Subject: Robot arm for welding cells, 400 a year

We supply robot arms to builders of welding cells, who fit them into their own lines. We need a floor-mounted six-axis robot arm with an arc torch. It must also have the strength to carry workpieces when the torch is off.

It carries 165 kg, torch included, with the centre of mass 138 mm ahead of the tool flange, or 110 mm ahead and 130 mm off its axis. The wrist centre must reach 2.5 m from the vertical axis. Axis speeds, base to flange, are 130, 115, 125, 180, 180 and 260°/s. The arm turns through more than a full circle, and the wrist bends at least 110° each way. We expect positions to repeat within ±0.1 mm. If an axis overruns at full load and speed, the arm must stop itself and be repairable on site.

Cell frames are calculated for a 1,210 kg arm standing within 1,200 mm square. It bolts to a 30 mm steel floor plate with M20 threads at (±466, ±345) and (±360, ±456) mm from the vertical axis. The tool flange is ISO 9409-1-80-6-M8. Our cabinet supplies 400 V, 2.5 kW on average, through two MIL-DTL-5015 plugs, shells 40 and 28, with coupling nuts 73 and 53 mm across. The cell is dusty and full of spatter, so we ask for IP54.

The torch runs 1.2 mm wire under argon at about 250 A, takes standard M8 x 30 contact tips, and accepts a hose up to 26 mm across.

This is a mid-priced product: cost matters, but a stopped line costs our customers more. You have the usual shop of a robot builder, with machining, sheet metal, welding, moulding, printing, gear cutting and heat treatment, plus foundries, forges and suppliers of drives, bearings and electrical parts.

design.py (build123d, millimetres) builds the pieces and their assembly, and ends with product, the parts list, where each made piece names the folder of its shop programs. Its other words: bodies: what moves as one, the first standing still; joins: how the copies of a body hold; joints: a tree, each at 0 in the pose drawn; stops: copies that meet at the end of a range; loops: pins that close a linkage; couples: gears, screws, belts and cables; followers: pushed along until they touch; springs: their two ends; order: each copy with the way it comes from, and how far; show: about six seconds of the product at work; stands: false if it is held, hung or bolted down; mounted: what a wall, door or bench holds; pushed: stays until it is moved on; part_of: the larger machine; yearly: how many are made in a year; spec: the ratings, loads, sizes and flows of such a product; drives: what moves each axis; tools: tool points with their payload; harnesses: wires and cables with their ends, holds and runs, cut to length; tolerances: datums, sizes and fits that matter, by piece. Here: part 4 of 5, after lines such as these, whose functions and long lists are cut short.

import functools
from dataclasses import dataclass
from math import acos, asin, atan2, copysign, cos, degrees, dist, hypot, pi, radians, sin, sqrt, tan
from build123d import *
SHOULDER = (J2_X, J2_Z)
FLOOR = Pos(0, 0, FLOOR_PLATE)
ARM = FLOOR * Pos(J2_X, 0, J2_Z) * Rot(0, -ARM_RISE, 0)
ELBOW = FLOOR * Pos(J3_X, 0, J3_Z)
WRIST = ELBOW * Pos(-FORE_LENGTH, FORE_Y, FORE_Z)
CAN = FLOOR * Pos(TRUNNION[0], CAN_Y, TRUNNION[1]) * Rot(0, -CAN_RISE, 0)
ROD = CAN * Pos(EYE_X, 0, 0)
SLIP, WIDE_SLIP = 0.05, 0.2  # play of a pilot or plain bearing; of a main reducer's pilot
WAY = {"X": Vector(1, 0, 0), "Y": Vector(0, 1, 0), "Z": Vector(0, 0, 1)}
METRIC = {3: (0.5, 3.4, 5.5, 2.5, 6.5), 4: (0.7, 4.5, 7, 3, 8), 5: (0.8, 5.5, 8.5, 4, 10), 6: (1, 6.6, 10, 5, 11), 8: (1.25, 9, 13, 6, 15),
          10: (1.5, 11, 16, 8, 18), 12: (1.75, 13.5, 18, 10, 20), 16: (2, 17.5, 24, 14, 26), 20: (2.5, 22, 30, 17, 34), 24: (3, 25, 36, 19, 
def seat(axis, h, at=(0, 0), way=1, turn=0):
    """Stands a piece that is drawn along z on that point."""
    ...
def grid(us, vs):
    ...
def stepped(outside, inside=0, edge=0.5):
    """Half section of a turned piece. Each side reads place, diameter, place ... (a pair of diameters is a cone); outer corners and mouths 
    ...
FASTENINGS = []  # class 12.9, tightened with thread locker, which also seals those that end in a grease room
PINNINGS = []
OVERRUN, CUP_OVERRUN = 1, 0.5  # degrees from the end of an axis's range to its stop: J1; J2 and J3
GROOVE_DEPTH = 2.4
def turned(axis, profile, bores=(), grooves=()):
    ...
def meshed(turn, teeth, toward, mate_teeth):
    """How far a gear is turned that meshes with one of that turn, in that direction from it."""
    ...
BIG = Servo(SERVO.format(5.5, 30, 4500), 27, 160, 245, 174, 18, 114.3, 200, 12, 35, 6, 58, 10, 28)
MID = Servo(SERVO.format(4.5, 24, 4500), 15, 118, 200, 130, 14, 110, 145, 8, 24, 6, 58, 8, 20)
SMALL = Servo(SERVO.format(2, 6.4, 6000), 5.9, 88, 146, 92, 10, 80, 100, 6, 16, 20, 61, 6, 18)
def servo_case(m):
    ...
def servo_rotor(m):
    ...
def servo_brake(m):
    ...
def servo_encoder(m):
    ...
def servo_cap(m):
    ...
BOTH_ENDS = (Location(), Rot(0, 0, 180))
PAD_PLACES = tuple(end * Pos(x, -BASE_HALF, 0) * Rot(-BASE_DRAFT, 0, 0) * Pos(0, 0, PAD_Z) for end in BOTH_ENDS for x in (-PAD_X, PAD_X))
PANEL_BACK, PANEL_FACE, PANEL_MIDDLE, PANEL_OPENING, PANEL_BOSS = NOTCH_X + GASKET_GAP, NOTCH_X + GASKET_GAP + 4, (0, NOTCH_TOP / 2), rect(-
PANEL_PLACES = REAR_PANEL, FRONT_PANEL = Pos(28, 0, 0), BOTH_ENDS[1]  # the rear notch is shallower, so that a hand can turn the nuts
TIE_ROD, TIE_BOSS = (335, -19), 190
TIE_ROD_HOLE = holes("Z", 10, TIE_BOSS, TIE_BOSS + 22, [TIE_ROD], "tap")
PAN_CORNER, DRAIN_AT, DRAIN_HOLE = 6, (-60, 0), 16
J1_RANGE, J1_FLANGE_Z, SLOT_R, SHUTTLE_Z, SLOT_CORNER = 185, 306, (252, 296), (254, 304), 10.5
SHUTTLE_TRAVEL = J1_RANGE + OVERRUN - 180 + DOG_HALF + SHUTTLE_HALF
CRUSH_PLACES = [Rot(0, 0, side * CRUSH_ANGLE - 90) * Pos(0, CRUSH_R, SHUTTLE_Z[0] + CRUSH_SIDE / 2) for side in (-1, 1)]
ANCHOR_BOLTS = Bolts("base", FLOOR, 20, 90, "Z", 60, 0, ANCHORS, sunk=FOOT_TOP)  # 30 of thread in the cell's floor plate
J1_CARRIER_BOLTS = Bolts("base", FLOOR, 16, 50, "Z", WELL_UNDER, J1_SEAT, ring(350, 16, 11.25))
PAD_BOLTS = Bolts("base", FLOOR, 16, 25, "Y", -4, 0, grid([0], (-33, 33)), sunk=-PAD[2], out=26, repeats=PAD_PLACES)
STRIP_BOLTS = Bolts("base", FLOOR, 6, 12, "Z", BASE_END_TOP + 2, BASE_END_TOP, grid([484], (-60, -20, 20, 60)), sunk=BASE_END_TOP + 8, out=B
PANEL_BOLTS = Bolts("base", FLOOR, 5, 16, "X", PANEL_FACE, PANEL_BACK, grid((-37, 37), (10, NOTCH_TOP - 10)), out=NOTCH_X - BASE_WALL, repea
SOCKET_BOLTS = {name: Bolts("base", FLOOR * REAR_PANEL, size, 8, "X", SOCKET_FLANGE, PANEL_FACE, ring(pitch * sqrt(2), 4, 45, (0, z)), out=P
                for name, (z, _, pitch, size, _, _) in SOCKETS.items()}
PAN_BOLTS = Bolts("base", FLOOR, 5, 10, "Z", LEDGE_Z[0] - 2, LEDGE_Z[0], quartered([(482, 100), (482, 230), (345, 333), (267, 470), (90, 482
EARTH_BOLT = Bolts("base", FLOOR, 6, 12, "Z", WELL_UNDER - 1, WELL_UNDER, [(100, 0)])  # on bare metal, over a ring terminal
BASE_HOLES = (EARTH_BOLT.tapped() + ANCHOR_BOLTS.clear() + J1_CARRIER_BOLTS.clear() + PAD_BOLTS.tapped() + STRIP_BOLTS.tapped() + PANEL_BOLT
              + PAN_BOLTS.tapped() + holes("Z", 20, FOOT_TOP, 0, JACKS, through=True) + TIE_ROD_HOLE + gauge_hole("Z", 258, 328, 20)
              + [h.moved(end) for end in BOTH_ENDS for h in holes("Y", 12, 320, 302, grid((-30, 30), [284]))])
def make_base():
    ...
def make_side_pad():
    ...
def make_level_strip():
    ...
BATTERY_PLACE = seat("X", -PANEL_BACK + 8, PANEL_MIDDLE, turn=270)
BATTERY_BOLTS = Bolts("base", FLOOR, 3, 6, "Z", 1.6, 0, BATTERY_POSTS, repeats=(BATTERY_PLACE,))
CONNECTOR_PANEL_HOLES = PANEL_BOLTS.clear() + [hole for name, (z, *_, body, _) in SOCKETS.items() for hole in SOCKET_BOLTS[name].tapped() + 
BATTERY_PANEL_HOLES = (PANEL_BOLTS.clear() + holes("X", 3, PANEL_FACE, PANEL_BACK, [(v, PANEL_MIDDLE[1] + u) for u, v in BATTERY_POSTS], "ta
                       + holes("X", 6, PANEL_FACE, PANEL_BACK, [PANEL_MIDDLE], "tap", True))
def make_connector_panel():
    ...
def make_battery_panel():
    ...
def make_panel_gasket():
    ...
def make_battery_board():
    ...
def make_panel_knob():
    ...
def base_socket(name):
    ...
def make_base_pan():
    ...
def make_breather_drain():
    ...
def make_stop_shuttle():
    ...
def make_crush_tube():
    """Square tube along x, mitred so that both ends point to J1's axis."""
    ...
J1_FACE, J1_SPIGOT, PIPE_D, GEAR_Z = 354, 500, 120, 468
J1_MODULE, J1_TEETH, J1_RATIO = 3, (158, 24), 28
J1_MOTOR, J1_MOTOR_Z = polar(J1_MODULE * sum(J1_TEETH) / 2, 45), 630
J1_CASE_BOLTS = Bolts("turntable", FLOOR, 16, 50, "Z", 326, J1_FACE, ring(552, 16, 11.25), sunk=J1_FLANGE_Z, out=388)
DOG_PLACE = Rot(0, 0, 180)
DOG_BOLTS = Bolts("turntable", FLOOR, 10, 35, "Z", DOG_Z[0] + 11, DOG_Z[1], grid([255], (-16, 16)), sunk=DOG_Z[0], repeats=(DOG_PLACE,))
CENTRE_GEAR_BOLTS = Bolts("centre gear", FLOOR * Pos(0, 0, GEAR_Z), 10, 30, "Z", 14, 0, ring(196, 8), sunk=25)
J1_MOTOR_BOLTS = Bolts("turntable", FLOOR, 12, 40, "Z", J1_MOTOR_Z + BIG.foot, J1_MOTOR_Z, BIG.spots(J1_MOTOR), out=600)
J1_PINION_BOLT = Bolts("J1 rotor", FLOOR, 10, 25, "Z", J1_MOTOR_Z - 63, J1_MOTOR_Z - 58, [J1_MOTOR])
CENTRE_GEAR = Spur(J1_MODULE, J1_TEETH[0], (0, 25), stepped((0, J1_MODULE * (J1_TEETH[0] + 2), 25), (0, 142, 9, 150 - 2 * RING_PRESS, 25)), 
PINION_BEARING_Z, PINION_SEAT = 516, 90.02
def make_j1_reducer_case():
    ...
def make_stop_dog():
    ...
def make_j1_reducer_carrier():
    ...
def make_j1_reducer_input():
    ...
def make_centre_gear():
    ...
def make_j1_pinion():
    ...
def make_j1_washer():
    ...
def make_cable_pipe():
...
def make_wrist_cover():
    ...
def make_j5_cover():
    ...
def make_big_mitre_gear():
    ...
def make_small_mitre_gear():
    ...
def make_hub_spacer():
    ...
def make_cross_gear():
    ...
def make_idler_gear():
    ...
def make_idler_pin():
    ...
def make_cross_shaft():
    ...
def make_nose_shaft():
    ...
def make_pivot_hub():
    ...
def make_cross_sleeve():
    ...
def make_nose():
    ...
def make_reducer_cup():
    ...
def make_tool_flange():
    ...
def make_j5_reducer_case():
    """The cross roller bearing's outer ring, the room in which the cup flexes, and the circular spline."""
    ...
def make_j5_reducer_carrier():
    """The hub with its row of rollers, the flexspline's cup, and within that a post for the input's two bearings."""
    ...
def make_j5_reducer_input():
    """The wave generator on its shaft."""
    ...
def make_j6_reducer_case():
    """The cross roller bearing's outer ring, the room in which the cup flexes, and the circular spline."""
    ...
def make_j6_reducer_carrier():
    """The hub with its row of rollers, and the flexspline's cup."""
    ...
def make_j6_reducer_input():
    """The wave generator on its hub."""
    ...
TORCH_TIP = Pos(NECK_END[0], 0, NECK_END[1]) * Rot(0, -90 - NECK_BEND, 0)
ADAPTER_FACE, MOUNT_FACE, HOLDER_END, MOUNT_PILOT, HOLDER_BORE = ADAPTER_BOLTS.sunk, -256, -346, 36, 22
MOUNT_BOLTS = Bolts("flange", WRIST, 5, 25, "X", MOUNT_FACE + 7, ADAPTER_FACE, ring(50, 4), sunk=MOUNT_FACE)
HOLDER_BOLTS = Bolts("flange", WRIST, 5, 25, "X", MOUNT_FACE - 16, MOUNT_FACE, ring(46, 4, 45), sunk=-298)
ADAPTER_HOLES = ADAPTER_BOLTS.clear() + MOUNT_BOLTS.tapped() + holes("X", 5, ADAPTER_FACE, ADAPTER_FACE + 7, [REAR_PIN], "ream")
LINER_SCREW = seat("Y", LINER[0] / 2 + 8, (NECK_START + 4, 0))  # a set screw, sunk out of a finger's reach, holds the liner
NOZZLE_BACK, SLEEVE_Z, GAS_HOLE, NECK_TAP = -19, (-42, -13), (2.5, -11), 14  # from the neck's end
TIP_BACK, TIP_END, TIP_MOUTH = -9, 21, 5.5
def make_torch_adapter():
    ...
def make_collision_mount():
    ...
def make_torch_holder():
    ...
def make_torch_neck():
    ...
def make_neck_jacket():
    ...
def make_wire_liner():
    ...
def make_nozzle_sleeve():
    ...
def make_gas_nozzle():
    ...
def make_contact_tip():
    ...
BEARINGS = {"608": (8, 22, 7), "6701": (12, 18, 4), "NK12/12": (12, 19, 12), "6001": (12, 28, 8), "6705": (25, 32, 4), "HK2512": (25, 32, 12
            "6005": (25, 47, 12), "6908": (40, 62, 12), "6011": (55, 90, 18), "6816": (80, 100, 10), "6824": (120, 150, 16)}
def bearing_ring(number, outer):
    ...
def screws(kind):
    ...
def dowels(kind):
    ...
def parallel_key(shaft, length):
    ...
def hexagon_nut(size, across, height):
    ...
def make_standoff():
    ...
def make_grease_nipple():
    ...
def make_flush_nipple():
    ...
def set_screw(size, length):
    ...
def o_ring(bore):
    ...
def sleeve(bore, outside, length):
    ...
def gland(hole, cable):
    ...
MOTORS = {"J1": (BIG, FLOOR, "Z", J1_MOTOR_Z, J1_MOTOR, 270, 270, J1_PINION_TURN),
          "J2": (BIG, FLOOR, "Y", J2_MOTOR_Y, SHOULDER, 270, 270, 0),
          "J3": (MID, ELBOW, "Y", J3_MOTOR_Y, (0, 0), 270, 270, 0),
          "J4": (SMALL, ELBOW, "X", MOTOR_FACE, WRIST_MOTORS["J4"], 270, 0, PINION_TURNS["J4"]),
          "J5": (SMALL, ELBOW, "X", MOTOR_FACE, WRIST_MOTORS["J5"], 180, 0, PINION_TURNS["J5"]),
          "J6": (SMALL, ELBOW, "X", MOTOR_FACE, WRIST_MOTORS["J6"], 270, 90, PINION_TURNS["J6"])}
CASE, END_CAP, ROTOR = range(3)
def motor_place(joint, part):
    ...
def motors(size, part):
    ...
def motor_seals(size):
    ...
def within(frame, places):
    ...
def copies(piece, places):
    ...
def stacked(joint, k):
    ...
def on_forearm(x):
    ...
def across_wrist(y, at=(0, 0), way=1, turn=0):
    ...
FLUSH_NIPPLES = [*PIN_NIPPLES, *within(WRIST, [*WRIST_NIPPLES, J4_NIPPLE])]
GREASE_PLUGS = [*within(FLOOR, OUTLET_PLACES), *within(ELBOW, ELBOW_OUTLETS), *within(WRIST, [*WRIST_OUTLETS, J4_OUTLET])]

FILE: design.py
CONDUIT_FITTINGS = [ELBOW * seat("Y", BLOCK_FACE, CONDUIT_END, -1), FLOOR * seat("Y", BOX[0][1], BOX_OUTLET, -1)]
FRONT_GLAND = ELBOW * seat("X", GEARBOX_FRONT - 3, USER_GLAND, -1)
J5_INPUT = across_wrist(0, way=-1, turn=180 / BIG_MITRE.teeth)
CROSS_SHAFTS = [across_wrist(0, at, turn=CROSS_TURN) for at in ((0, 0), CROSS_AT)]
NOSE_AXIS = WRIST * seat("X", CROSS_X, way=-1)
J6_BEARINGS = [on_forearm(J6_SHAFT[3] - 8), *[shaft * Pos(0, 0, z) for shaft in CROSS_SHAFTS for z in (24, 46)], *[NOSE_AXIS * Pos(0, 0, z) for z in NOSE_BEARINGS]]
SMALL_KEYS = [shaft * Pos(0, 0, z) for shaft, keys in ((on_forearm(0), J6_SHAFT[4]), *((c, CROSS_SHAFT[4]) for c in CROSS_SHAFTS), (NOSE_AXIS, NOSE_KEYS)) for z in keys]
SLIM_BEARINGS = [on_forearm(STACK_BEARING_X), *[J5_INPUT * Pos(0, 0, z) for z in J5_BEARINGS]]
SHIMS = [on_forearm(SHIM_X), *[place * Pos(0, 0, -SHIM) for place in SLIM_BEARINGS[:2]]]
HUB_SPACERS = [J6_BEARINGS[k] * Pos(0, 0, BEARINGS["6001"][2]) for k in (2, 4, 6)]

if __name__ == "__main__":
    assembly = Compound(children=[
        FLOOR * make_base(),  # Base-1
        *copies(make_side_pad(), within(FLOOR, PAD_PLACES)),  # Side pad
        *copies(make_level_strip(), within(FLOOR, BOTH_ENDS)),  # Level strip
        FLOOR * REAR_PANEL * make_connector_panel(),  # Connector panel-1
        FLOOR * FRONT_PANEL * make_battery_panel(),  # Battery panel-1
        FLOOR * BATTERY_PLACE * make_battery_board(),  # Battery board-1
        FLOOR * FRONT_PANEL * seat("X", PANEL_FACE, PANEL_MIDDLE) * make_panel_knob(),  # Panel knob-1
        FLOOR * REAR_PANEL * base_socket("Power socket"),  # Power socket-1
        FLOOR * REAR_PANEL * base_socket("Signal socket"),  # Signal socket-1
        *copies(make_panel_gasket(), within(FLOOR, PANEL_PLACES)),  # Panel gasket
        FLOOR * make_base_pan(),  # Base pan-1
        FLOOR * Pos(*DRAIN_AT, PAN_BOLTS.head) * make_breather_drain(),  # Breather drain-1
        FLOOR * make_stop_shuttle(),  # Stop shuttle-1
        *copies(make_crush_tube(), within(FLOOR, CRUSH_PLACES)),  # Crush tube
        FLOOR * DOG_PLACE * make_stop_dog(),  # Stop dog-1
        *copies(make_j2_crush_cup(), within(FLOOR, J2_CUPS)),  # J2 crush cup
        *copies(make_j3_crush_cup(), within(ARM, J3_CUPS)),  # J3 crush cup
        FLOOR * Pos(*TIE_ROD, TIE_BOSS + 18) * turned("Z", stepped((-180, 10, 0))),  # Tie rod-1
        FLOOR * seat("Z", TIE_BOSS, TIE_ROD, -1) * hexagon_nut(10, 16, 8.4),  # Tie rod nut-1
        FLOOR * make_j1_reducer_case(),  # J1 reducer case-1
        FLOOR * make_j1_reducer_carrier(),  # J1 reducer carrier-1
        FLOOR * Pos(0, 0, GEAR_Z) * make_j1_reducer_input(),  # J1 reducer input-1
        FLOOR * Pos(0, 0, J1_FACE - GROOVE_DEPTH / 2) * o_ring(510),  # J1 O-ring-1
        FLOOR * make_cable_pipe(),  # Cable pipe-1
        FLOOR * Pos(0, 0, GEAR_Z) * make_centre_gear(),  # Centre gear-1
        FLOOR * Pos(0, 0, GEAR_Z + 9) * bearing_ring("6824", False),  # Centre bearing inner-1
        FLOOR * Pos(0, 0, GEAR_Z + 9) * bearing_ring("6824", True),  # Centre bearing outer-1
        FLOOR * Pos(0, 0, 500) * sleeve(*PIPE_SEAL),  # Pipe seal-1
        motor_place("J1", ROTOR) * seat("Z", -BIG.collar, way=-1) * make_j1_pinion(),  # J1 pinion-1
        motor_place("J1", ROTOR) * Pos(0, 0, -63) * make_j1_washer(),  # J1 washer-1
        FLOOR * Pos(*J1_MOTOR, PINION_BEARING_Z) * bearing_ring("6011", False),  # Pinion bearing inner-1
        FLOOR * Pos(*J1_MOTOR, PINION_BEARING_Z) * bearing_ring("6011", True),  # Pinion bearing outer-1
        FLOOR * make_turntable(),  # Turntable-1
        FLOOR * make_cheek(),  # Cheek-1
        FLOOR * make_conduit_block(),  # Conduit block-1
        FLOOR * make_conduit_cap(),  # Conduit cap-1
        FLOOR * make_junction_box(),  # Junction box-1
        FLOOR * make_box_gasket(),  # Box gasket-1
        FLOOR * make_window_cover(),  # Window cover-1
        FLOOR * make_window_gasket(),  # Window gasket-1
        FLOOR * make_cable_clip(),  # Cable clip-1
        *copies(gland(THIN_HOLE, 5), [*within(FLOOR, THIN_GLANDS), FRONT_GLAND]),  # Thin gland
        *copies(gland(THICK_HOLE, 11.4), within(FLOOR, THICK_GLANDS)),  # Thick gland
        *copies(make_grease_nipple(), [*within(FLOOR, NIPPLE_PLACES), *within(ELBOW, ELBOW_NIPPLES)]),  # Grease nipple
        *copies(make_flush_nipple(), FLUSH_NIPPLES),  # Flush nipple
        *copies(set_screw(8, 8), GREASE_PLUGS),  # Grease plug
        *copies(servo_case(BIG), motors(BIG, CASE)),  # Main motor stator
        *copies(servo_rotor(BIG), motors(BIG, ROTOR)),  # Main motor rotor
        *copies(servo_brake(BIG), motors(BIG, CASE)),  # Main motor brake
        *copies(servo_encoder(BIG), motors(BIG, CASE)),  # Main motor encoder
        *copies(servo_cap(BIG), motors(BIG, END_CAP)),  # Main motor cap
        *copies(servo_case(MID), motors(MID, CASE)),  # J3 motor stator
        *copies(servo_rotor(MID), motors(MID, ROTOR)),  # J3 motor rotor
        *copies(servo_brake(MID), motors(MID, CASE)),  # J3 motor brake
        *copies(servo_encoder(MID), motors(MID, CASE)),  # J3 motor encoder
        *copies(servo_cap(MID), motors(MID, END_CAP)),  # J3 motor cap
        *copies(servo_case(SMALL), motors(SMALL, CASE)),  # Wrist motor stator
        *copies(servo_rotor(SMALL), motors(SMALL, ROTOR)),  # Wrist motor rotor
        *copies(servo_brake(SMALL), motors(SMALL, CASE)),  # Wrist motor brake
        *copies(servo_encoder(SMALL), motors(SMALL, CASE)),  # Wrist motor encoder
        *copies(servo_cap(SMALL), motors(SMALL, END_CAP)),  # Wrist motor cap
        *copies(o_ring(BIG.seal), motor_seals(BIG)),  # Main motor O-ring
        *copies(o_ring(MID.seal), motor_seals(MID)),  # J3 motor O-ring
        *copies(o_ring(SMALL.seal), motor_seals(SMALL)),  # Wrist motor O-ring
        FLOOR * AT_SHOULDER[0] * make_j2_reducer_case(),  # J2 reducer case-1
        ARM * make_j2_reducer_carrier(),  # J2 reducer carrier-1
        motor_place("J2", ROTOR) * reducer_input(BIG, INPUT_BOLTS["J2"]),  # J2 reducer input-1
        FLOOR * seat("Y", J2_FACE - GROOVE_DEPTH / 2, SHOULDER) * o_ring(320),  # J2 O-ring-1
        ARM * make_lower_arm(),  # Lower arm-1
        ARM * make_cable_plate(),  # Cable plate-1
        ARM * make_label_plate(),  # Label plate-1
        ARM * make_conduit_strap(),  # Conduit strap-1
        *copies(glide(238, 100), within(ARM, GLIDE_PLACES)),  # Long glide
        *copies(glide(40, 38), within(ARM, STRAP_GLIDE_PLACES)),  # Short glide
        ARM * CRANK_BOLTS.repeats[0] * make_crank_pin(),  # Crank pin-1
        CAN * make_balancer_can(),  # Balancer can-1
        CAN * make_can_plate(),  # Can plate-1
        CAN * make_can_cover(),  # Can cover-1
        CAN * make_guide_bush(),  # Guide bush-1
        CAN * seat("X", CAN_PLATE_X - 6) * sleeve(ROD_D - 2 * SLIP, 48.2, 4),  # Rod wiper-1

        *copies(make_trunnion_bush(), [CAN * seat("Y", side * CAN_BOSS, way=-side) for side in (-1, 1)]),  # Trunnion bush
        *copies(make_trunnion_pin(), within(FLOOR, TRUNNION_PLACES)),  # Trunnion pin
        CAN * seat("X", SPRING_SEAT) * make_outer_spring(),  # Outer spring-1
        CAN * seat("X", SPRING_SEAT) * make_second_spring(),  # Second spring-1
        CAN * seat("X", SPRING_SEAT) * make_third_spring(),  # Third spring-1
        CAN * seat("X", SPRING_SEAT) * make_inner_spring(),  # Inner spring-1
        ROD * make_balancer_rod(),  # Balancer rod-1
        ROD * make_spring_disc(),  # Spring disc-1
        ROD * seat("X", PISTON_X + 20) * hexagon_nut(24, 36, 21.5),  # Rod nut-1
        ROD * make_rod_eye(),  # Rod eye-1
        ROD * make_eye_bush(),  # Eye bush-1
        ELBOW * make_j3_reducer_case(),  # J3 reducer case-1
        J3_HUB_BOLTS.frame * make_j3_reducer_carrier(),  # J3 reducer carrier-1
        motor_place("J3", ROTOR) * reducer_input(MID, INPUT_BOLTS["J3"]),  # J3 reducer input-1
        ELBOW * seat("Y", J3_FACE - GROOVE_DEPTH / 2) * o_ring(290),  # J3 O-ring-1
        ELBOW * make_elbow_housing(),  # Elbow housing-1
        ELBOW * make_front_plate(),  # Front plate-1
        ELBOW * seat("X", GEARBOX_FRONT - 3, USER_SOCKET, -1) * make_user_socket(),  # User socket-1
        ELBOW * seat("X", GEARBOX_FRONT - 3, USER_SOCKET, -1) * make_socket_nut(),  # Socket nut-1
        ELBOW * make_connector_block(),  # Connector block-1
        *copies(make_conduit_fitting(), CONDUIT_FITTINGS),  # Conduit fitting
        *copies(sleeve(40, 46, 6), [place * Pos(0, 0, -11) for place in CONDUIT_FITTINGS]),  # Fitting nut
        ELBOW * make_hub_box(),  # Hub box-1
        ELBOW * make_hub_grommet(),  # Hub grommet-1
        ELBOW * HUB_PLACE * make_hub_board(),  # Hub board-1
        *copies(make_standoff(), [place * Pos(0, 0, -1.6) for place in BATTERY_BOLTS.places + HUB_BOARD_BOLTS.places]),  # Standoff
        ELBOW * make_red_hood(),  # Red hood-1
        ELBOW * make_red_front(),  # Red front-1
        ELBOW * make_red_back(),  # Red back-1
        ELBOW * make_fan(),  # Fan-1
        *copies(make_wrist_pinion(), [stacked(j, k) for j, (_, _, k) in WRIST_STAGES.items()]),  # Wrist pinion
        *copies(make_pinion_spacer(), [stacked(j, n) for j, (_, _, k) in WRIST_STAGES.items() for n in range(3) if n != k]),  # Pinion spacer
        *copies(make_pinion_washer(), [*[stacked(j, 2) * Pos(0, 0, -3) for j in WRIST_STAGES], on_forearm(GENERATOR_END - 3)]),  # Pinion washer
        on_forearm(SOCKET_X + GROOVE_DEPTH / 2) * o_ring(FORE_SEAL),  # Forearm O-ring-1
        WRIST * make_forearm_rear_socket(),  # Forearm rear socket-1
        WRIST * make_forearm_tube(),  # Forearm tube-1
        WRIST * make_forearm_front_socket(),  # Forearm front socket-1
        on_forearm(J4_SEAL_X) * sleeve(*J4_SEAL),  # J4 seal-1
        on_forearm(0) * make_j4_shaft(),  # J4 shaft-1
        on_forearm(0) * make_j5_shaft(),  # J5 shaft-1
        on_forearm(0) * make_j6_shaft(),  # J6 shaft-1
        on_forearm(PILOT_END) * make_j4_gear(),  # J4 gear-1
        on_forearm(J5_GEAR_X) * make_j5_gear(),  # J5 gear-1
        on_forearm(J6_GEAR_X) * make_j6_gear(),  # J6 gear-1
        on_forearm(J6_SHAFT[3]) * sleeve(21, 27.5, 1),  # Wave washer-1
        *copies(sleeve(25.1, 29, SHIM), SHIMS),  # Shim
        on_forearm(SHIM_X + SHIM) * split_ring(CIRCLIP_GROOVE[0], 30, CIRCLIP),  # Circlip-1
        *copies(parallel_key(40, 25), [on_forearm(x) for x in J4_SHAFT[4]]),  # J4 key
        *copies(parallel_key(25, 10), [*map(on_forearm, J5_SHAFT[4]), J5_INPUT * Pos(0, 0, J5_SHAFT[4][0])]),  # J5 key
        *copies(parallel_key(12, 8), SMALL_KEYS),  # J6 key
        on_forearm(J4_BEARING_X) * bearing_ring("6908", False),  # J4 bearing inner-1
        on_forearm(J4_BEARING_X) * bearing_ring("6908", True),  # J4 bearing outer-1
        on_forearm(PILOT_END + J4_HUB) * bearing_ring("6005", False),  # J5 rear bearing inner-1
        on_forearm(PILOT_END + J4_HUB) * bearing_ring("6005", True),  # J5 rear bearing outer-1
        on_forearm(WRIST_FACE - 14) * bearing_ring("6905", False),  # J5 neck bearing inner-1
        on_forearm(WRIST_FACE - 14) * bearing_ring("6905", True),  # J5 neck bearing outer-1
        on_forearm(43) * bearing_ring("HK2512", False),  # J5 front bearing inner-1
        on_forearm(43) * bearing_ring("HK2512", True),  # J5 front bearing outer-1
        *copies(bearing_ring("6001", False), J6_BEARINGS),  # J6 bearing inner
        *copies(bearing_ring("6001", True), J6_BEARINGS),  # J6 bearing outer
        on_forearm(J5_SHAFT[2]) * make_pilot_bush(),  # Pilot bush-1
        on_forearm(J5_SHAFT[2] + PILOT_LENGTH) * bearing_ring("NK12/12", False),  # J6 front bearing inner-1
        on_forearm(J5_SHAFT[2] + PILOT_LENGTH) * bearing_ring("NK12/12", True),  # J6 front bearing outer-1
        *copies(bearing_ring("6705", False), map(on_forearm, STEADY_X)),  # J5 steady bearing inner
        *copies(bearing_ring("6705", True), map(on_forearm, STEADY_X)),  # J5 steady bearing outer
        *copies(bearing_ring("6701", False), map(on_forearm, STEADY_X)),  # J6 steady bearing inner
        *copies(bearing_ring("6701", True), map(on_forearm, STEADY_X)),  # J6 steady bearing outer
        *copies(split_ring(*SNAP_RINGS["J5"]), map(on_forearm, SNAP_X["J5"])),  # J5 snap ring
        *copies(split_ring(*SNAP_RINGS["J6"]), map(on_forearm, SNAP_X["J6"])),  # J6 snap ring
        *copies(bearing_ring("6805", False), SLIM_BEARINGS),  # J5 slim bearing inner
        *copies(bearing_ring("6805", True), SLIM_BEARINGS),  # J5 slim bearing outer
        WRIST * make_j4_reducer_case(),  # J4 reducer case-1
        WRIST * make_j4_reducer_output(),  # J4 reducer carrier-1
        WRIST * make_j4_reducer_input(),  # J4 reducer input-1
        WRIST * make_wrist_body(),  # Wrist body-1
        *copies(make_big_mitre_gear(), [on_forearm(0), J5_INPUT]),  # Big mitre gear
        *copies(make_small_mitre_gear(), [on_forearm(0), *CROSS_SHAFTS, NOSE_AXIS]),  # Small mitre gear
        WRIST * make_j5_reducer_case(),  # J5 reducer case-1
        WRIST * make_j5_reducer_carrier(),  # J5 reducer carrier-1
        J5_INPUT * make_j5_reducer_input(),  # J5 reducer input-1
        WRIST * make_yoke(),  # Yoke-1
        WRIST * make_pivot_hub(),  # Pivot hub-1
        across_wrist(42) * bearing_ring("6816", False),  # Pivot bearing inner-1
        across_wrist(42) * bearing_ring("6816", True),  # Pivot bearing outer-1
        WRIST * Pos(CROSS_X, 0, 0) * make_cross_sleeve(),  # Cross sleeve-1
        *copies(make_cross_shaft(), CROSS_SHAFTS),  # Cross shaft
        *copies(make_hub_spacer(), HUB_SPACERS),  # Hub spacer
        *copies(make_cross_gear(), [place * Pos(0, 0, SPACER_LENGTH) for place in HUB_SPACERS[:2]]),  # Cross gear
        across_wrist(58, IDLER_AT, turn=meshed(CROSS_TURN, 30, 180, 30)) * make_idler_gear(),  # Idler gear-1
        across_wrist(61, IDLER_AT) * make_idler_pin(),  # Idler pin-1
        across_wrist(61, IDLER_AT) * bearing_ring("608", False),  # Idler bearing inner-1
        across_wrist(61, IDLER_AT) * bearing_ring("608", True),  # Idler bearing outer-1
        WRIST * make_gear_lid(),  # Gear lid-1
        across_wrist(J5_END, way=-1) * make_j5_cover(),  # J5 cover-1
        across_wrist(EAR_Y[1]) * make_wrist_cover(),  # Wrist cover-1
        WRIST * make_nose(),  # Nose-1
        NOSE_AXIS * make_nose_shaft(),  # Nose shaft-1
        WRIST * make_reducer_cup(),  # Reducer cup-1
        WRIST * make_j6_reducer_case(),  # J6 reducer case-1
        WRIST * make_j6_reducer_carrier(),  # J6 reducer carrier-1
        WRIST * make_j6_reducer_input(),  # J6 reducer input-1
        WRIST * make_tool_flange(),  # Tool flange-1
        WRIST * make_torch_adapter(),  # Torch adapter-1
        WRIST * make_collision_mount(),  # Collision mount-1
        WRIST * make_torch_holder(),  # Torch holder-1
        WRIST * make_torch_neck(),  # Torch neck-1
        WRIST * make_neck_jacket(),  # Neck jacket-1
        WRIST * make_wire_liner(),  # Wire liner-1
        WRIST * LINER_SCREW * set_screw(4, 8),  # Liner screw-1
        WRIST * TORCH_TIP * make_contact_tip(),  # Contact tip-1
        WRIST * TORCH_TIP * make_nozzle_sleeve(),  # Nozzle sleeve-1
        WRIST * TORCH_TIP * make_gas_nozzle(),  # Gas nozzle-1
        *dowels("6x16"),  # Dowel 6x16
        *dowels("8x16"),  # Dowel 8x16
        *dowels("12x40"),  # Dowel 12x40
        *screws("M3x6"),  # Screw M3x6
        *screws("M3x8"),  # Screw M3x8
        *screws("M3x12"),  # Screw M3x12
        *screws("M4x8"),  # Screw M4x8
        *screws("M4x12"),  # Screw M4x12
        *screws("M4x16"),  # Screw M4x16
        *screws("M5x10"),  # Screw M5x10
        *screws("M5x12"),  # Screw M5x12
        *screws("M5x16"),  # Screw M5x16
        *screws("M5x25"),  # Screw M5x25
        *screws("M5x60"),  # Screw M5x60
        *screws("M6x8"),  # Screw M6x8
        *screws("M6x12"),  # Screw M6x12
        *screws("M6x16"),  # Screw M6x16
        *screws("M6x20"),  # Screw M6x20
        *screws("M6x45"),  # Screw M6x45
        *screws("M8x16"),  # Screw M8x16
        *screws("M8x30"),  # Screw M8x30
        *screws("M8x45"),  # Screw M8x45
        *screws("M8x55"),  # Screw M8x55
        *screws("M8x60"),  # Screw M8x60
        *screws("M8x65"),  # Screw M8x65
        *screws("M10x25"),  # Screw M10x25
        *screws("M10x30"),  # Screw M10x30
        *screws("M10x35"),  # Screw M10x35
        *screws("M10x40"),  # Screw M10x40
        *screws("M10x60"),  # Screw M10x60
        *screws("M12x40"),  # Screw M12x40
        *screws("M12x50"),  # Screw M12x50
        *screws("M16x25"),  # Screw M16x25
        *screws("M16x50"),  # Screw M16x50
        *screws("M16x55"),  # Screw M16x55
        *screws("M16x60"),  # Screw M16x60
        *screws("M20x90"),  # Screw M20x90
    ])


# ---------------------------------------------------------------- pieces
YELLOW, BLACK, RED, GREY, BRIGHT = "#d9a125 paint", "#262628 paint", "#a3242c paint", "#77797d paint", "#c3c6cc paint"
IRON, MILD, ALLOY, C45, LIGHT, CAST_LIGHT, BRONZE = "ductile iron", "mild steel S235", "alloy steel 42CrMo4", "steel C45", "aluminium 6061-T6", "aluminium A356", "phosphor bronze"
MADE = [("cast iron", BLACK, "Base"),
        (IRON, YELLOW, "Turntable, Cheek, Lower arm, Elbow housing, Balancer can, Can plate, Wrist body, Yoke"),
        ("cast steel", YELLOW, "Forearm rear socket, Forearm front socket"),
        (CAST_LIGHT, YELLOW, "Junction box, Hub box"),
        (LIGHT, YELLOW, "Conduit block, Conduit cap, Connector block"),
        ("structural steel S355", YELLOW, "Forearm tube"),
        (MILD, YELLOW, "Cable plate, Label plate, Conduit strap, Can cover, Front plate, Gear lid"),
        (MILD, BLACK, "Connector panel, Battery panel, Window cover"),
        ("aluminium 5052-H32", BLACK, "Base pan"),
        ("foam", "black rubber", "Box gasket, Window gasket, Panel gasket"),
        (MILD, GREY, "Side pad, Level strip"),
        ("structural steel S355", "steel", "Crush tube"),
        ("steel DC01", RED, "Red hood, Red front, Red back"),
        (C45, "steel", "Cable pipe, J1 washer, Pinion spacer, Pinion washer, Hub spacer, Spring disc, Pivot hub, Cross sleeve, Idler pin, Stop shuttle"),
        (C45, YELLOW, "Rod eye, Wrist cover"),
        (C45, "blackened steel", "Reducer cup"),
        (C45, "dark grey nickel", "Nose"),
        (C45, "nickel", "Tool flange"),
        (ALLOY, YELLOW, "Trunnion pin, Crank pin"),
        (ALLOY, "chrome", "Balancer rod"),
        (ALLOY, "steel", "Cross shaft, Nose shaft, Stop dog, Centre gear"),  # sold quenched and tempered to 30 HRC, and cut so
        ("hardened shaft steel", "steel", "J4 shaft, J5 shaft, J6 shaft"),  # sold ground and honed, with a skin of 60 HRC that the needle bearings run on
        ("case-hardening steel 16MnCr5", "steel", "J1 pinion, Wrist pinion, J4 gear, J5 gear, J6 gear, Big mitre gear, Small mitre gear, Cross gear, Idler gear"),
        (BRONZE, "bronze", "Guide bush, Trunnion bush, Eye bush, Pilot bush"),
        ("spring steel", "blackened steel", ", ".join(SPRINGS)),
        (LIGHT, "aluminium", "Torch adapter"),
        ("brass C360", BRIGHT, "Torch holder"),  # under a coat of insulating epoxy
        ("copper", "copper", "Torch neck, Contact tip"),
        ("phenolic laminate", "dark grey plastic", "Nozzle sleeve"),
        ("FR4", "green plastic", "Battery board, Hub board"),
        (C45, YELLOW, "J5 cover"),
        ("structural steel S355", YELLOW, "J2 crush cup, J3 crush cup")]  # normalised bar, which folds without cracking
PIECES = {name: {"folder": name.lower().replace(" ", "_"), "material": material, "finish": finish} for material, finish, names in MADE for name in names.split(", ")}


def thread(male, d, start, end, pitch=None):
    return {"male": male, "d": d, "pitch": pitch or METRIC[d][0], "from": list(start), "to": list(end)}


def tapped(bores):
    return [thread(False, h.d, h.at, h.at + h.along * h.depth) for h in bores if h.kind == "tap"]


def buy(name, what, grams, finish="steel", material="steel", threads=()):
    PIECES[name] = {"bought": what, "grams": round(grams, 1), "finish": finish, "material": material, **({"threads": list(threads)} if threads else {})}


PIECES["Balancer rod"]["threads"] = [thread(True, 24, (ROD_TIP, 0, 0), (EYE_END, 0, 0)), thread(True, 24, (PISTON_X + 46, 0, 0), (PISTON_X + 16, 0, 0))]
PIECES["Rod eye"]["threads"] = tapped(EYE_HOLES)
PIECES["Base"]["threads"] = tapped(TIE_ROD_HOLE)
PIECES["Contact tip"]["threads"] = [thread(True, 8, (0, 0, TIP_BACK), (0, 0, 0))]
PIECES["Torch neck"]["threads"] = [thread(False, 8, TORCH_TIP.position, (TORCH_TIP * Pos(0, 0, -NECK_TAP)).position)]

PIECES.update({f"Screw {b.kind}": {"bought": f"ISO4762 {b.kind}", "finish": "blackened steel"} for b in FASTENINGS})
PIECES[f"Screw {ANCHOR_BOLTS.kind}"]["hosted"] = True  # they go into the cell's floor plate
PIECES["Tie rod"] = {"bought": "ROD M10x180"}
PIECES["Tie rod nut"] = {"bought": "ISO4032 M10"}
PIECES["Grease plug"] = {"bought": "ISO4026 M8x8", "finish": "blackened steel"}
PIECES["Liner screw"] = {"bought": "ISO4026 M4x8", "finish": "blackened steel"}
PIECES.update({f"Dowel {p.kind}": {"bought": f"ISO2338 {p.kind}"} for p in PINNINGS})

MOTOR_NAMES = {"Main motor": BIG, "J3 motor": MID, "Wrist motor": SMALL}
MOTOR_PARTS = ("stator", "rotor", "brake", "encoder", "cap")
for title, m in MOTOR_NAMES.items():
    buy(f"{title} stator", m.name, 560 * m.kg, "#18181a paint")
    buy(f"{title} rotor", m.name, 310 * m.kg, threads=[thread(False, m.end_screw, (0, 0, -m.reach), (0, 0, 24 - m.reach))])
    buy(f"{title} brake", m.name, 95 * m.kg)
    buy(f"{title} encoder", m.name, 6 * m.kg, "black plastic", "plastic")
    buy(f"{title} cap", m.name, 29 * m.kg, RED, "aluminium")

# the reducers' gearing is of catalogue size, their cases are to the robot maker's drawing
# name, grams of case, carrier and input, finish of the case
REDUCERS = {"J1": (f"hollow cycloidal reducer {J1_RATIO}:1, 4900 N m, with main bearings and lip seal", (58000, 74000, 9000), BLACK),
            "J2": (f"cycloidal reducer {J2_RATIO}:1, 5390 N m, with main bearings, lip seal and input gear", (18000, 51000, 1400), BLACK),
            "J3": (f"cycloidal reducer {J3_RATIO}:1, 4900 N m, with main bearings, lip seal and input gear", (12500, 43500, 900), BLACK),
            "J4": (f"hollow cycloidal reducer {J4_RATIO}:1, 700 N m, with main bearings and lip seal", (3900, 4000, 950), YELLOW),
            "J5": (f"strain wave reducer size 45, {J5_RATIO}:1, 806 N m mean and 1070 peak, with cross roller bearing and lip seal", (2900, 1000, 1400), YELLOW),
            "J6": (f"strain wave reducer size 32, {J6_RATIO}:1, 281 N m mean and 433 peak, with cross roller bearing and lip seal", (1400, 550, 500), "steel")}
REDUCER_THREADS = {"J1 reducer case": DOG_BOLTS, "J1 reducer carrier": J1_CARRIER_BOLTS, "J1 reducer input": CENTRE_GEAR_BOLTS, "J2 reducer carrier": J2_HUB_BOLTS,
                   "J3 reducer carrier": J3_HUB_BOLTS, "J5 reducer carrier": J5_CARRIER_BOLTS, "J6 reducer case": FLANGE_BOLTS}
for joint, (what, grams, finish) in REDUCERS.items():
    buy(f"{joint} reducer case", what, grams[0], finish)
    buy(f"{joint} reducer carrier", what, grams[1], finish if joint == "J4" else "steel")
    buy(f"{joint} reducer input", what, grams[2])
for name, bolts in REDUCER_THREADS.items():
    PIECES[name]["threads"] = tapped(bolts.tapped())
PIECES["J4 reducer case"]["threads"] = tapped(J4_VENT)

# bearing: its number, and for each copy the shaft and the housing that it is pressed to
BEARING_SEATS = {"Centre bearing": ("6824", [("Cable pipe-1", "Centre gear-1")]),
                 "Pinion bearing": ("6011", [("J1 pinion-1", "Turntable-1")]),
                 "J4 bearing": ("6908", [("J4 shaft-1", "Forearm rear socket-1")]),
                 "J5 rear bearing": ("6005", [("J5 shaft-1", "J4 gear-1")]),
                 "J5 neck bearing": ("6905", [("J5 shaft-1", "Wrist body-1")]),
                 "J5 front bearing": ("HK2512", [("J5 shaft-1", "Wrist body-1")]),
                 "J6 front bearing": ("NK12/12", [("J6 shaft-1", "J5 shaft-1")]),
                 "J5 steady bearing": ("6705", 2 * [("J5 shaft-1", "J4 shaft-1")]),
                 "J6 steady bearing": ("6701", 2 * [("J6 shaft-1", "J5 shaft-1")]),
                 "J5 slim bearing": ("6805", [("J5 shaft-1", "J6 gear-1"), *2 * [("J5 reducer input-1", "J5 reducer carrier-1")]]),
                 "Pivot bearing": ("6816", [("Pivot hub-1", "Yoke-1")]),
                 "Idler bearing": ("608", [("Idler pin-1", "Idler gear-1")]),
                 "J6 bearing": ("6001", [("J6 shaft-1", "Elbow housing-1"), *2 * [("Cross shaft-1", "Pivot hub-1")], *2 * [("Cross shaft-2", "Cross sleeve-1")], *2 * [("Nose shaft-1", "Nose-1")]])}
for title, (number, _) in BEARING_SEATS.items():
    kind = "needle roller bearing" if number.startswith(("HK", "NK")) else "sealed ball bearing"
    what = f"BEARING {number}" if number in ("608", "6001", "6005", "6805") else "{} {}, {} x {} x {}".format(kind, number, *BEARINGS[number])
    PIECES.update({f"{title} {part}": {"bought": what, "material": "steel", "finish": "steel"} for part in ("inner", "outer")})

for joint, bore in (("J1", 510), ("J2", 320), ("J3", 290), ("Forearm", FORE_SEAL), *[(title, m.seal) for title, m in MOTOR_NAMES.items()]):
    PIECES[f"{joint} O-ring"] = {"bought": f"ORING {bore}x3", "material": "rubber NBR"}
buy("Pipe seal", "radial lip seal 120 x 150 x 12", 130, "black rubber", "rubber NBR")
buy("J4 seal", "radial lip seal 40 x 55 x 8", 17, "black rubber", "rubber NBR")
buy("Wave washer", "bearing preload wave washer for a 28 bore, 150 N at 1 mm", 1, material="spring steel")
buy("Shim", "shim ring 25 x 29, chosen from 0.3 to 0.7", 0.7)
buy("Circlip", "circlip DIN 471 25 x 1.2", 1.9, "blackened steel", "spring steel")
buy("J5 snap ring", "flat snap ring SW 25 x 1.2, a circlip without lugs", 1.2, "blackened steel", "spring steel")
buy("J6 snap ring", "flat snap ring SW 12 x 1, a circlip without lugs", 0.4, "blackened steel", "spring steel")
for name in ("Circlip", "J5 snap ring", "J6 snap ring"):
    PIECES[name]["flexible"] = True
buy("Rod wiper", "rod wiper 40 x 48 x 4", 4, "black rubber", "rubber NBR")
buy("Breather drain", "push-in breather drain with filter, IP66, 16 mm hole", 3, "black rubber", "rubber NBR")
buy("Panel knob", "knurled knob DIN 464 M6 x 6", 27, "blackened steel", threads=[thread(True, 6, (0, 0, 0), (0, 0, -6))])
buy("J4 key", "parallel key DIN 6885-3 A 5 x 3 x 25", 2.8)
buy("J5 key", "parallel key DIN 6885-3 A 5 x 3 x 10", 1.1)
buy("J6 key", "parallel key DIN 6885 A 4 x 4 x 8", 0.9)
buy("Rod nut", "all-metal lock nut M24, class 10", 110, threads=[thread(False, 24, (0, 0, 0), (0, 0, 21.5))])
buy("Standoff", "hexagon spacer M3 x 8, male and female", 1.6, "brass", "brass", [thread(True, 3, (0, 0, -8), (0, 0, -12)), thread(False, 3, (0, 0, 0), (0, 0, -6))])
buy("Grease nipple", "grease nipple DIN 71412 A M8", 7, "zinc steel", threads=[thread(True, 8, (0, 0, 0), (0, 0, -7))])
buy("Flush nipple", "slotted flush grease nipple M8", 2.5, "zinc steel", threads=[thread(True, 8, (0, 0, 0), (0, 0, -8))])
buy("Power socket", "power inlet, bayonet box receptacle MIL-DTL-5015 40-9 with flange seal, 500 V, 47 contacts (1 of 46 A, 22 of 23 A, 24 of 13 A)", 260, BLACK, "aluminium")
buy("Signal socket", "bayonet box receptacle MIL-DTL-5015 28-21 with flange seal, 37 contacts", 110, BLACK, "aluminium")
buy("Conduit fitting", "strain-relief fitting M40 x 1.5 for corrugated conduit 29, with a sealing insert round the wires", 22, "black plastic", "plastic", [thread(True, 40, (0, 0, 0), (0, 0, -12), 1.5)])
buy("Fitting nut", "ring lock nut M40 x 1.5", 20, "nickel", "brass", [thread(False, 40, (0, 0, 0), (0, 0, 6), 1.5)])
buy("Long glide", "self-adhesive UHMW-PE glide strip 100 x 2, 238 long", 45, "black plastic", "plastic")
buy("Short glide", "self-adhesive UHMW-PE glide strip 38 x 2, 40 long", 3, "black plastic", "plastic")
buy("User socket", "M12 4-pole panel socket with solder cups", 22, "nickel", "brass", [thread(True, 16, (0, 0, 0), (0, 0, -12), 1.5)])
buy("Socket nut", "flat lock nut M16 x 1.5", 3, "nickel", "brass", [thread(False, 16, (0, 0, -3), (0, 0, -6), 1.5)])
buy("Cable clip", "rubber-lined P-clip DIN 3016, 26 x 15", 20, "zinc steel")
buy("Hub grommet", "split rubber cable entry plate for five cables, 46 x 78 cut-out", 35, "black rubber", "rubber NBR")
buy("Thin gland", "split push-in cable gland, 18 mm hole, 4 to 7 mm cable", 4, "black rubber", "rubber NBR")
buy("Thick gland", "split push-in cable gland, 32 mm hole, 10 to 13 mm cable", 14, "black rubber", "rubber NBR")
buy("Fan", "fan 24 V 2 W, 60 x 60 x 25", 60, "black plastic", "plastic", tapped(FAN_BOLTS.tapped()))
buy("Gas nozzle", "push-on gas nozzle with spring ring, 16 bore", 42, "dark grey nickel", "copper")
buy("Neck jacket", "glass-braided silicone insulating sleeving 12 x 1, 2.5 kV, 250 C", 6, "dark grey plastic", "silicone")
buy("Wire liner", "coiled steel neck liner 1.6 x 4 for 1.2 mm wire", 14)
buy("Collision mount", "insulating, spring-centred collision mount for robot torches, with sealed pilot and locating pins", 430, "aluminium", "aluminium", tapped(HOLDER_BOLTS.tapped()))


# ---------------------------------------------------------------- bodies and joins
def each(*names):
    """Copies by name: a bare name is its first copy, (name, 1, 2) those numbers."""
    return [f"{n}-1" for n in names if isinstance(n, str)] + [f"{n[0]}-{k}" for n in names if not isinstance(n, str) for k in n[1:]]


def motor(joint, *parts):
    title, number = {"J1": ("Main motor", 1), "J2": ("Main motor", 2), "J3": ("J3 motor", 1)}.get(joint) or ("Wrist motor", int(joint[1]) - 3)
    return [f"{title} {part}-{number}" for part in parts or MOTOR_PARTS]


def still(*joints):
    return [name for joint in joints for name in motor(joint, "stator", "brake", "encoder", "cap", "O-ring")]


def reducer(joint):
    return each(*(f"{joint} reducer {part}" for part in ("case", "carrier", "input")))


def bearing(title, number=1):
    return [f"{title} inner-{number}", f"{title} outer-{number}"]


BODIES = {
    "base": each("Base", "J1 reducer carrier", "Cable pipe"),
    "shuttle": each("Stop shuttle"),
    "turntable": each("Turntable", "J1 reducer case", "Stop dog", "J1 O-ring", "Pipe seal", "Cheek", "Conduit block", "Conduit cap", "Junction box", "Box gasket", "Window cover", "Window gasket", "Cable clip",
                      "J2 reducer case", "J2 O-ring", ("Conduit fitting", 2), ("Fitting nut", 2), ("J2 crush cup", 1, 2), ("Flush nipple", 2, 3),
                      ("Thin gland", 1, 2, 3, 4), ("Thick gland", 1, 2), ("Grease nipple", 1, 2), ("Grease plug", 1, 2), ("Trunnion pin", 1, 2)) + still("J1", "J2"),
    "lower arm": each("Lower arm", "J2 reducer carrier", "J3 reducer carrier", "Cable plate", "Label plate", "Conduit strap", "Crank pin", "Flush nipple",
                      ("J3 crush cup", 1, 2), ("Long glide", 1, 2), ("Short glide", 1, 2, 3)),
    "elbow": each("Elbow housing", "J3 reducer case", "J3 O-ring", "Front plate", "User socket", "Socket nut", "Connector block", "Conduit fitting", "Fitting nut", "Hub box", "Hub board", "Red hood", "Red front", "Red back",
                  "Fan", "Hub grommet", "Wave washer", "Forearm O-ring", ("Grease plug", 3, 4, 8), ("Flush nipple", 7), "J4 seal",
                  "Forearm rear socket", "Forearm tube", "Forearm front socket", "J4 reducer case", ("Standoff", 5, 6, 7, 8), ("Grease nipple", 3, 4), ("Thin gland", 5)) + still("J3", "J4", "J5", "J6"),
    "wrist": each("Wrist body", "J4 reducer carrier", "J5 reducer carrier", "Pivot hub", ("Flush nipple", 4), ("Grease plug", 5)),
    "yoke": each("Yoke", "J5 reducer case", "Cross sleeve", "Idler pin", "Gear lid", "Nose", "J6 reducer carrier", "J5 cover", "Wrist cover", ("Flush nipple", 5, 6), ("Grease plug", 6, 7)),
    "flange": each("Tool flange", "J6 reducer case", "Reducer cup", "Torch adapter", "Collision mount", "Torch holder", "Torch neck", "Neck jacket", "Wire liner", "Liner screw", "Contact tip", "Nozzle sleeve", "Gas nozzle"),
    "balancer can": each("Balancer can", "Can plate", "Can cover", "Guide bush", "Rod wiper", *SPRINGS, ("Trunnion bush", 1, 2)),
    "balancer rod": each("Balancer rod", "Spring disc", "Rod nut", "Rod eye", "Eye bush"),
    "centre gear": each("Centre gear", "J1 reducer input"),
    "J1 rotor": motor("J1", "rotor") + each("J1 pinion", "J1 washer"),
    "J2 rotor": motor("J2", "rotor") + each("J2 reducer input"),
    "J3 rotor": motor("J3", "rotor") + each("J3 reducer input"),
    **{f"{j} rotor": motor(j, "rotor") + each(("Wrist pinion", k), ("Pinion spacer", 2 * k - 1, 2 * k), ("Pinion washer", k)) for k, j in enumerate(WRIST_STAGES, 1)},
    "J4 shaft": each("J4 shaft", "J4 gear", "J4 reducer input", ("J4 key", 1, 2)),
    "J5 shaft": each("J5 shaft", "J5 gear", "Big mitre gear", "Pilot bush", "Circlip", ("J5 snap ring", 1, 2, 3, 4), ("Shim", 1, 2), ("J5 key", 1, 2)),
    "J5 input": each("J5 reducer input", ("Big mitre gear", 2), ("Shim", 3), ("J5 key", 3)),
    "J6 shaft": each("J6 shaft", "J6 gear", "Small mitre gear", ("J6 snap ring", 1, 2, 3, 4), ("J6 key", 1, 2)),
    "inner cross shaft": each("Cross shaft", "Cross gear", "Hub spacer", ("Small mitre gear", 2), ("J6 key", 3, 4)),
    "idler": each("Idler gear"),
    "outer cross shaft": each(("Cross shaft", 2), ("Cross gear", 2), ("Hub spacer", 2), ("Small mitre gear", 3), ("J6 key", 5, 6)),
    "J6 input": each("Nose shaft", "J6 reducer input", ("Small mitre gear", 4), ("Hub spacer", 3), ("Pinion washer", 4), ("J6 key", 7, 8))}
BODY_OF = {name: body for body, names in BODIES.items() for name in names}
RINGS = [pair for title, (_, seats) in BEARING_SEATS.items() for k, on in enumerate(seats, 1) for pair in zip(bearing(title, k), on)]
for name, on in RINGS:
    BODIES[BODY_OF[on]].append(name)
for bolts in FASTENINGS:
    BODIES[bolts.body] += bolts.names
for pins in PINNINGS:
    BODIES[BODY_OF[pins.host]] += pins.names

# the needle cages between their cups' lips, and the rings that slide in their seats
FLOATING = each("J5 front bearing inner", "J6 front bearing inner", "J6 bearing outer", "Pinion bearing outer", ("J5 steady bearing outer", 1, 2), ("J6 steady bearing outer", 1, 2))
BONDED_RING = ("J4 bearing inner-1", "J4 shaft-1")
PRESSED = [*[pair for pair in RINGS if pair[0] not in FLOATING and pair != BONDED_RING],  # the wrist's other shafts are ground to j5, a push fit for the rings, and drawn at their nominal size
           ("Cable pipe-1", "J1 reducer carrier-1"), ("Pipe seal-1", "Turntable-1"), ("J4 seal-1", "Forearm front socket-1"), ("Hub grommet-1", "Hub box-1"), ("Breather drain-1", "Base pan-1"),
           *grid(each(("Thin gland", 1, 2, 3, 4), ("Thick gland", 1, 2)), ["Junction box-1"]), ("Thin gland-5", "Front plate-1"),
           ("Guide bush-1", "Can plate-1"), *grid(each(("Trunnion bush", 1, 2)), ["Balancer can-1"]), ("Eye bush-1", "Rod eye-1"),
           ("Rod wiper-1", "Guide bush-1"), *[(name, pins.host) for pins in PINNINGS for name in pins.names],
           ("Gas nozzle-1", "Nozzle sleeve-1"),  # pushed on by hand, and held by its spring ring
           ("Reducer cup-1", "J6 reducer case-1"), ("Cross sleeve-1", "Yoke-1"), ("Idler pin-1", "Gear lid-1")]
# pushed on by hand up to a stop, in retaining compound, where no press reaches or its force would pass through a bearing
RETAINED = [*[(f"{j} gear-1", f"{j} shaft-1") for j in WRIST_STAGES], ("Big mitre gear-1", "J5 shaft-1"), ("Big mitre gear-2", "J5 reducer input-1"),
            *zip(each(("Small mitre gear", 1, 2, 3, 4)), ("J6 shaft-1", "Cross shaft-1", "Cross shaft-2", "Nose shaft-1")),
            ("Pilot bush-1", "J5 shaft-1"), ("J4 shaft-1", "J4 reducer input-1"), BONDED_RING, ("Cross gear-1", "Cross shaft-1"), ("Cross gear-2", "Cross shaft-2")]
STUCK = [("Label plate-1", "Cable plate-1"), ("Long glide-1", "Cable plate-1"), ("Long glide-2", "Lower arm-1"), *grid(each(("Short glide", 1, 2, 3)), ["Conduit strap-1"]),
         *grid(each(("Crush tube", 1, 2)), ["Base-1"]), ("Box gasket-1", "Turntable-1"), ("Nozzle sleeve-1", "Torch neck-1")]
JOINS = [*[[a, b, "press"] for a, b in PRESSED], *[[a, b, "glue"] for a, b in RETAINED + STUCK],
         ["Forearm rear socket-1", "Forearm tube-1", "weld"], ["Forearm front socket-1", "Forearm tube-1", "weld"],  # MAG butt welds through the whole wall
         ["Red front-1", "Red hood-1", "weld"], ["Red back-1", "Red hood-1", "weld"],  # TIG corner seams
         ["Torch neck-1", "Torch holder-1", "solder"],  # silver braze by torch, in a jig that takes the holder by its pin hole
         ["Circlip-1", "J5 shaft-1", "snap"], *[[f"{joint} snap ring-{k}", f"{joint} shaft-1", "snap"] for joint, k in grid(SNAP_RINGS, (1, 2, 3, 4))]]


# ---------------------------------------------------------------- joints, gearing and drives
def point(frame, x=0, y=0, z=0):
    return [round(v, 3) for v in (frame * Pos(x, y, z)).position]


def heading(frame, x, y, z):
    return [round(v, 6) for v in (frame * Pos(x, y, z)).position - frame.position]


def hinge(name, on, moves, at, axis, *travel):
    return {"name": name, "type": "hinge", "on": on, "moves": moves, "at": at, "axis": axis, **({"range": list(travel)} if travel else {})}


def gears(follows, drive, ratio, follower, driver):
    return {"follows": follows, "drive": drive, "ratio": ratio, "between": [follower, driver], **({"unit": True} if "reducer" in driver else {})}


PX, MX, PY, MY, UP, DOWN = [1, 0, 0], [-1, 0, 0], [0, 1, 0], [0, -1, 0], [0, 0, 1], [0, 0, -1]
CAN_REAR, CAN_FRONT = heading(CAN, 1, 0, 0), heading(CAN, -1, 0, 0)

JOINTS = [hinge("J1", "base", "turntable", point(FLOOR, z=J1_FACE), UP, -J1_RANGE, J1_RANGE),
          {**hinge("shuttle", "base", "shuttle", point(FLOOR, z=SHUTTLE_Z[0] + 20), UP, -round(SHUTTLE_TRAVEL, 1), round(SHUTTLE_TRAVEL, 1)), "lifts_off": True},  # it only rests in its slot
          hinge("J2", "turntable", "lower arm", point(ARM, y=-150), MY, *J2_RANGE),
          hinge("J3", "lower arm", "elbow", point(ELBOW, y=-150), PY, *J3_RANGE),
          hinge("J4", "elbow", "wrist", point(WRIST, J4_FACE), PX, -360, 360),
          hinge("J5", "wrist", "yoke", point(WRIST), PY, -J5_RANGE, J5_RANGE),
          hinge("J6", "yoke", "flange", point(WRIST, J6_BACK - 4), PX, -360, 360),
          hinge("balancer can", "turntable", "balancer can", point(CAN), MY, -53, 1),
          {"name": "balancer rod", "type": "slide", "on": "balancer can", "moves": "balancer rod", "at": point(CAN, CAN_X[0]), "axis": CAN_FRONT, "range": [-190, 70]},
          *[hinge(f"{j} rotor", "turntable" if frame is FLOOR else "elbow", f"{j} rotor", point(motor_place(j, ROTOR)), list(WAY[axis])) for j, (_, frame, axis, *_) in MOTORS.items()],
          *[hinge(name, on, name, at, axis) for name, on, at, axis in (
              ("centre gear", "turntable", point(FLOOR, z=GEAR_Z), UP),
              ("J4 shaft", "elbow", point(WRIST, J4_BEARING_X), PX),
              ("J5 shaft", "elbow", point(WRIST, PILOT_END + J4_HUB + 6), PX),
              ("J5 input", "wrist", point(WRIST, y=-50), PY),
              ("J6 shaft", "elbow", point(WRIST, J6_SHAFT[3] - 4), PX),
              ("inner cross shaft", "yoke", point(WRIST, y=40), PY),
              ("idler", "yoke", point(WRIST, IDLER_AT[0], 64), PY),
              ("outer cross shaft", "yoke", point(WRIST, CROSS_X, 40), PY),
              ("J6 input", "yoke", point(WRIST, -135), PX))]]
STOPS = [*[{"joint": "shuttle", "at": side * round(SHUTTLE_TRAVEL, 1), "between": ["Stop shuttle-1", f"Crush tube-{k}"]} for k, side in enumerate((-1, 1), 1)],
         *[{"joint": joint, "at": limit + side * CUP_OVERRUN, "between": [link, f"{joint} crush cup-{k}"]}
           for joint, link, travel in (("J2", "Lower arm-1", J2_RANGE), ("J3", "Elbow housing-1", J3_RANGE)) for k, (limit, side) in enumerate(zip(travel, (-1, 1)), 1)]]
# The wrist is a differential: to hold J5 and J6 while J4 or J5 turns, the controller turns their motors too. Each couple names its main drive only
COUPLES = [gears("centre gear", "J1", -J1_RATIO, "J1 reducer input-1", "J1 reducer carrier-1"),
           gears("J1 rotor", "centre gear", -J1_TEETH[0] / J1_TEETH[1], "J1 pinion-1", "Centre gear-1"),
           gears("J2 rotor", "J2", -J2_RATIO, "J2 reducer input-1", "J2 reducer carrier-1"),
           gears("J3 rotor", "J3", -J3_RATIO, "J3 reducer input-1", "J3 reducer carrier-1"),
           gears("J4 shaft", "J4", -J4_RATIO, "J4 reducer input-1", "J4 reducer carrier-1"),
           gears("J5 input", "J5", J5_RATIO + 1, "J5 reducer input-1", "J5 reducer case-1"),  # on J5 and J6 the flexspline stands and the case turns
           gears("J5 shaft", "J5 input", 1, "Big mitre gear-1", "Big mitre gear-2"),
           gears("J6 input", "J6", J6_RATIO + 1, "J6 reducer input-1", "J6 reducer case-1"),
           gears("outer cross shaft", "J6 input", 1, "Small mitre gear-3", "Small mitre gear-4"),
           gears("idler", "outer cross shaft", -1, "Idler gear-1", "Cross gear-2"),
           gears("inner cross shaft", "idler", -1, "Cross gear-1", "Idler gear-1"),
           gears("J6 shaft", "inner cross shaft", -1, "Small mitre gear-1", "Small mitre gear-2"),
           *[gears(f"{j} rotor", f"{j} shaft", -teeth / PINION_TEETH, f"Wrist pinion-{k}", f"{j} gear-1") for k, (j, (teeth, _, _)) in enumerate(WRIST_STAGES.items(), 1)]]
# N m rated and peak: the lesser of motor x ratio x efficiency and what the reducer allows; degrees a second
# Load diagram, torch included: 165 kg with its centre 138 ahead of the flange, or 110 ahead and 130 off its axis; 100 kg up to 290 and 220; 50 kg up to 610 and 440.
PAYLOAD, LOAD_CENTRE = 165, 138
RATINGS = {"J1": (4400, 11000, 130), "J2": (5350, 13400, 115), "J3": (4280, 10700, 125), "J4": (700, 1750, 180), "J5": (770, 1070, 180), "J6": (281, 433, 260)}
# the J6 motor turns with J4 as well as with J5
DRIVES = [{"joint": j, "by": motor(j, "stator", "rotor"), "rated": rated, "peak": peak, "speed": speed, "brake": True, **({"with": f"J{int(j[1]) - 1}"} if j in ("J5", "J6") else {})}
          for j, (rated, peak, speed) in RATINGS.items()]


# ---------------------------------------------------------------- order of assembly
def put(names, way=None, travel=60):
    return {"put": [names] if isinstance(names, str) else names, **({"from": way, "travel": travel} if way else {})}


def lead(name, *path):
    return {"put": [name], "path": [list(move) for move in path]}


def screw(*groups):
    """One step for each direction that the screws of these groups come from."""
    steps = []
    for bolts in groups:
        ways = [heading(place, 0, 0, 1) for place in bolts.places]
        steps += [put([n for n, w in zip(bolts.names, ways) if w == list(way)], list(way), bolts.length + 2) for way in dict.fromkeys(map(tuple, ways))]
    return steps


def pin(*groups):
    return [put(pins.names, heading(pins.places[0], 0, 0, 1), pins.length) for pins in groups]


def screw_in(piece, places, travel):
    return [put(f"{piece}-{k}", heading(place, 0, 0, 1), travel) for k, place in enumerate(places, 1)]


def screw_round(bolts):
    """Screws of a flange round the forearm, each brought in from the side."""
    return [lead(name, (-bolts.way * (bolts.length + 2), 0, 0), (0, *at)) for name, at in zip(bolts.names, bolts.spots)]


def unit(name, way, travel, *steps):
    """Built aside, then put in as one."""
    return [{"group": name, "steps": list(steps)}, put(f"@{name}", way, travel)]


def sealed_motor(joint, way):
    return [put(motor(joint)), put(motor(joint, "O-ring"), way, 70)]


def wrist_motor(k, joint):
    stack = each(("Pinion spacer", 2 * k - 1, 2 * k))
    stack.insert(WRIST_STAGES[joint][2], f"Wrist pinion-{k}")
    return unit(f"{joint} motor", PX, 260, *sealed_motor(joint, MX), *[put(name, MX) for name in (*stack, f"Pinion washer-{k}")], *screw(PINION_BOLTS[joint]))


def steadies(joint):
    """From each end of the shaft: a ring, the bearing, a ring."""
    return [put(names, way, 500) for k, way, first, last in ((1, MX, 2, 1), (2, PX, 3, 4))
            for names in (f"{joint} snap ring-{first}", bearing(f"{joint} steady bearing", k), f"{joint} snap ring-{last}")]


def cross_cartridge(k, housing, *more):
    """The shaft takes its upper bearing over an anvil; a sleeve that bears on both rings then presses the two home, with the lower bearing on the anvil."""
    return unit(f"cross shaft {k}", PY, 90, put(housing), *more, put(bearing("J6 bearing", 2 * k), MY, 20),
                *unit(f"cross spindle {k}", PY, 60, put(bearing("J6 bearing", 2 * k + 1)), put(f"Cross shaft-{k}", MY, 30)),
                put(f"Hub spacer-{k}", PY, 20), put(each(("J6 key", 2 * k + 1, 2 * k + 2)), heading(CROSS_SHAFTS[0], 1, 0, 0)), put(f"Small mitre gear-{k + 1}", MY, 20), put(f"Cross gear-{k}", PY, 20))
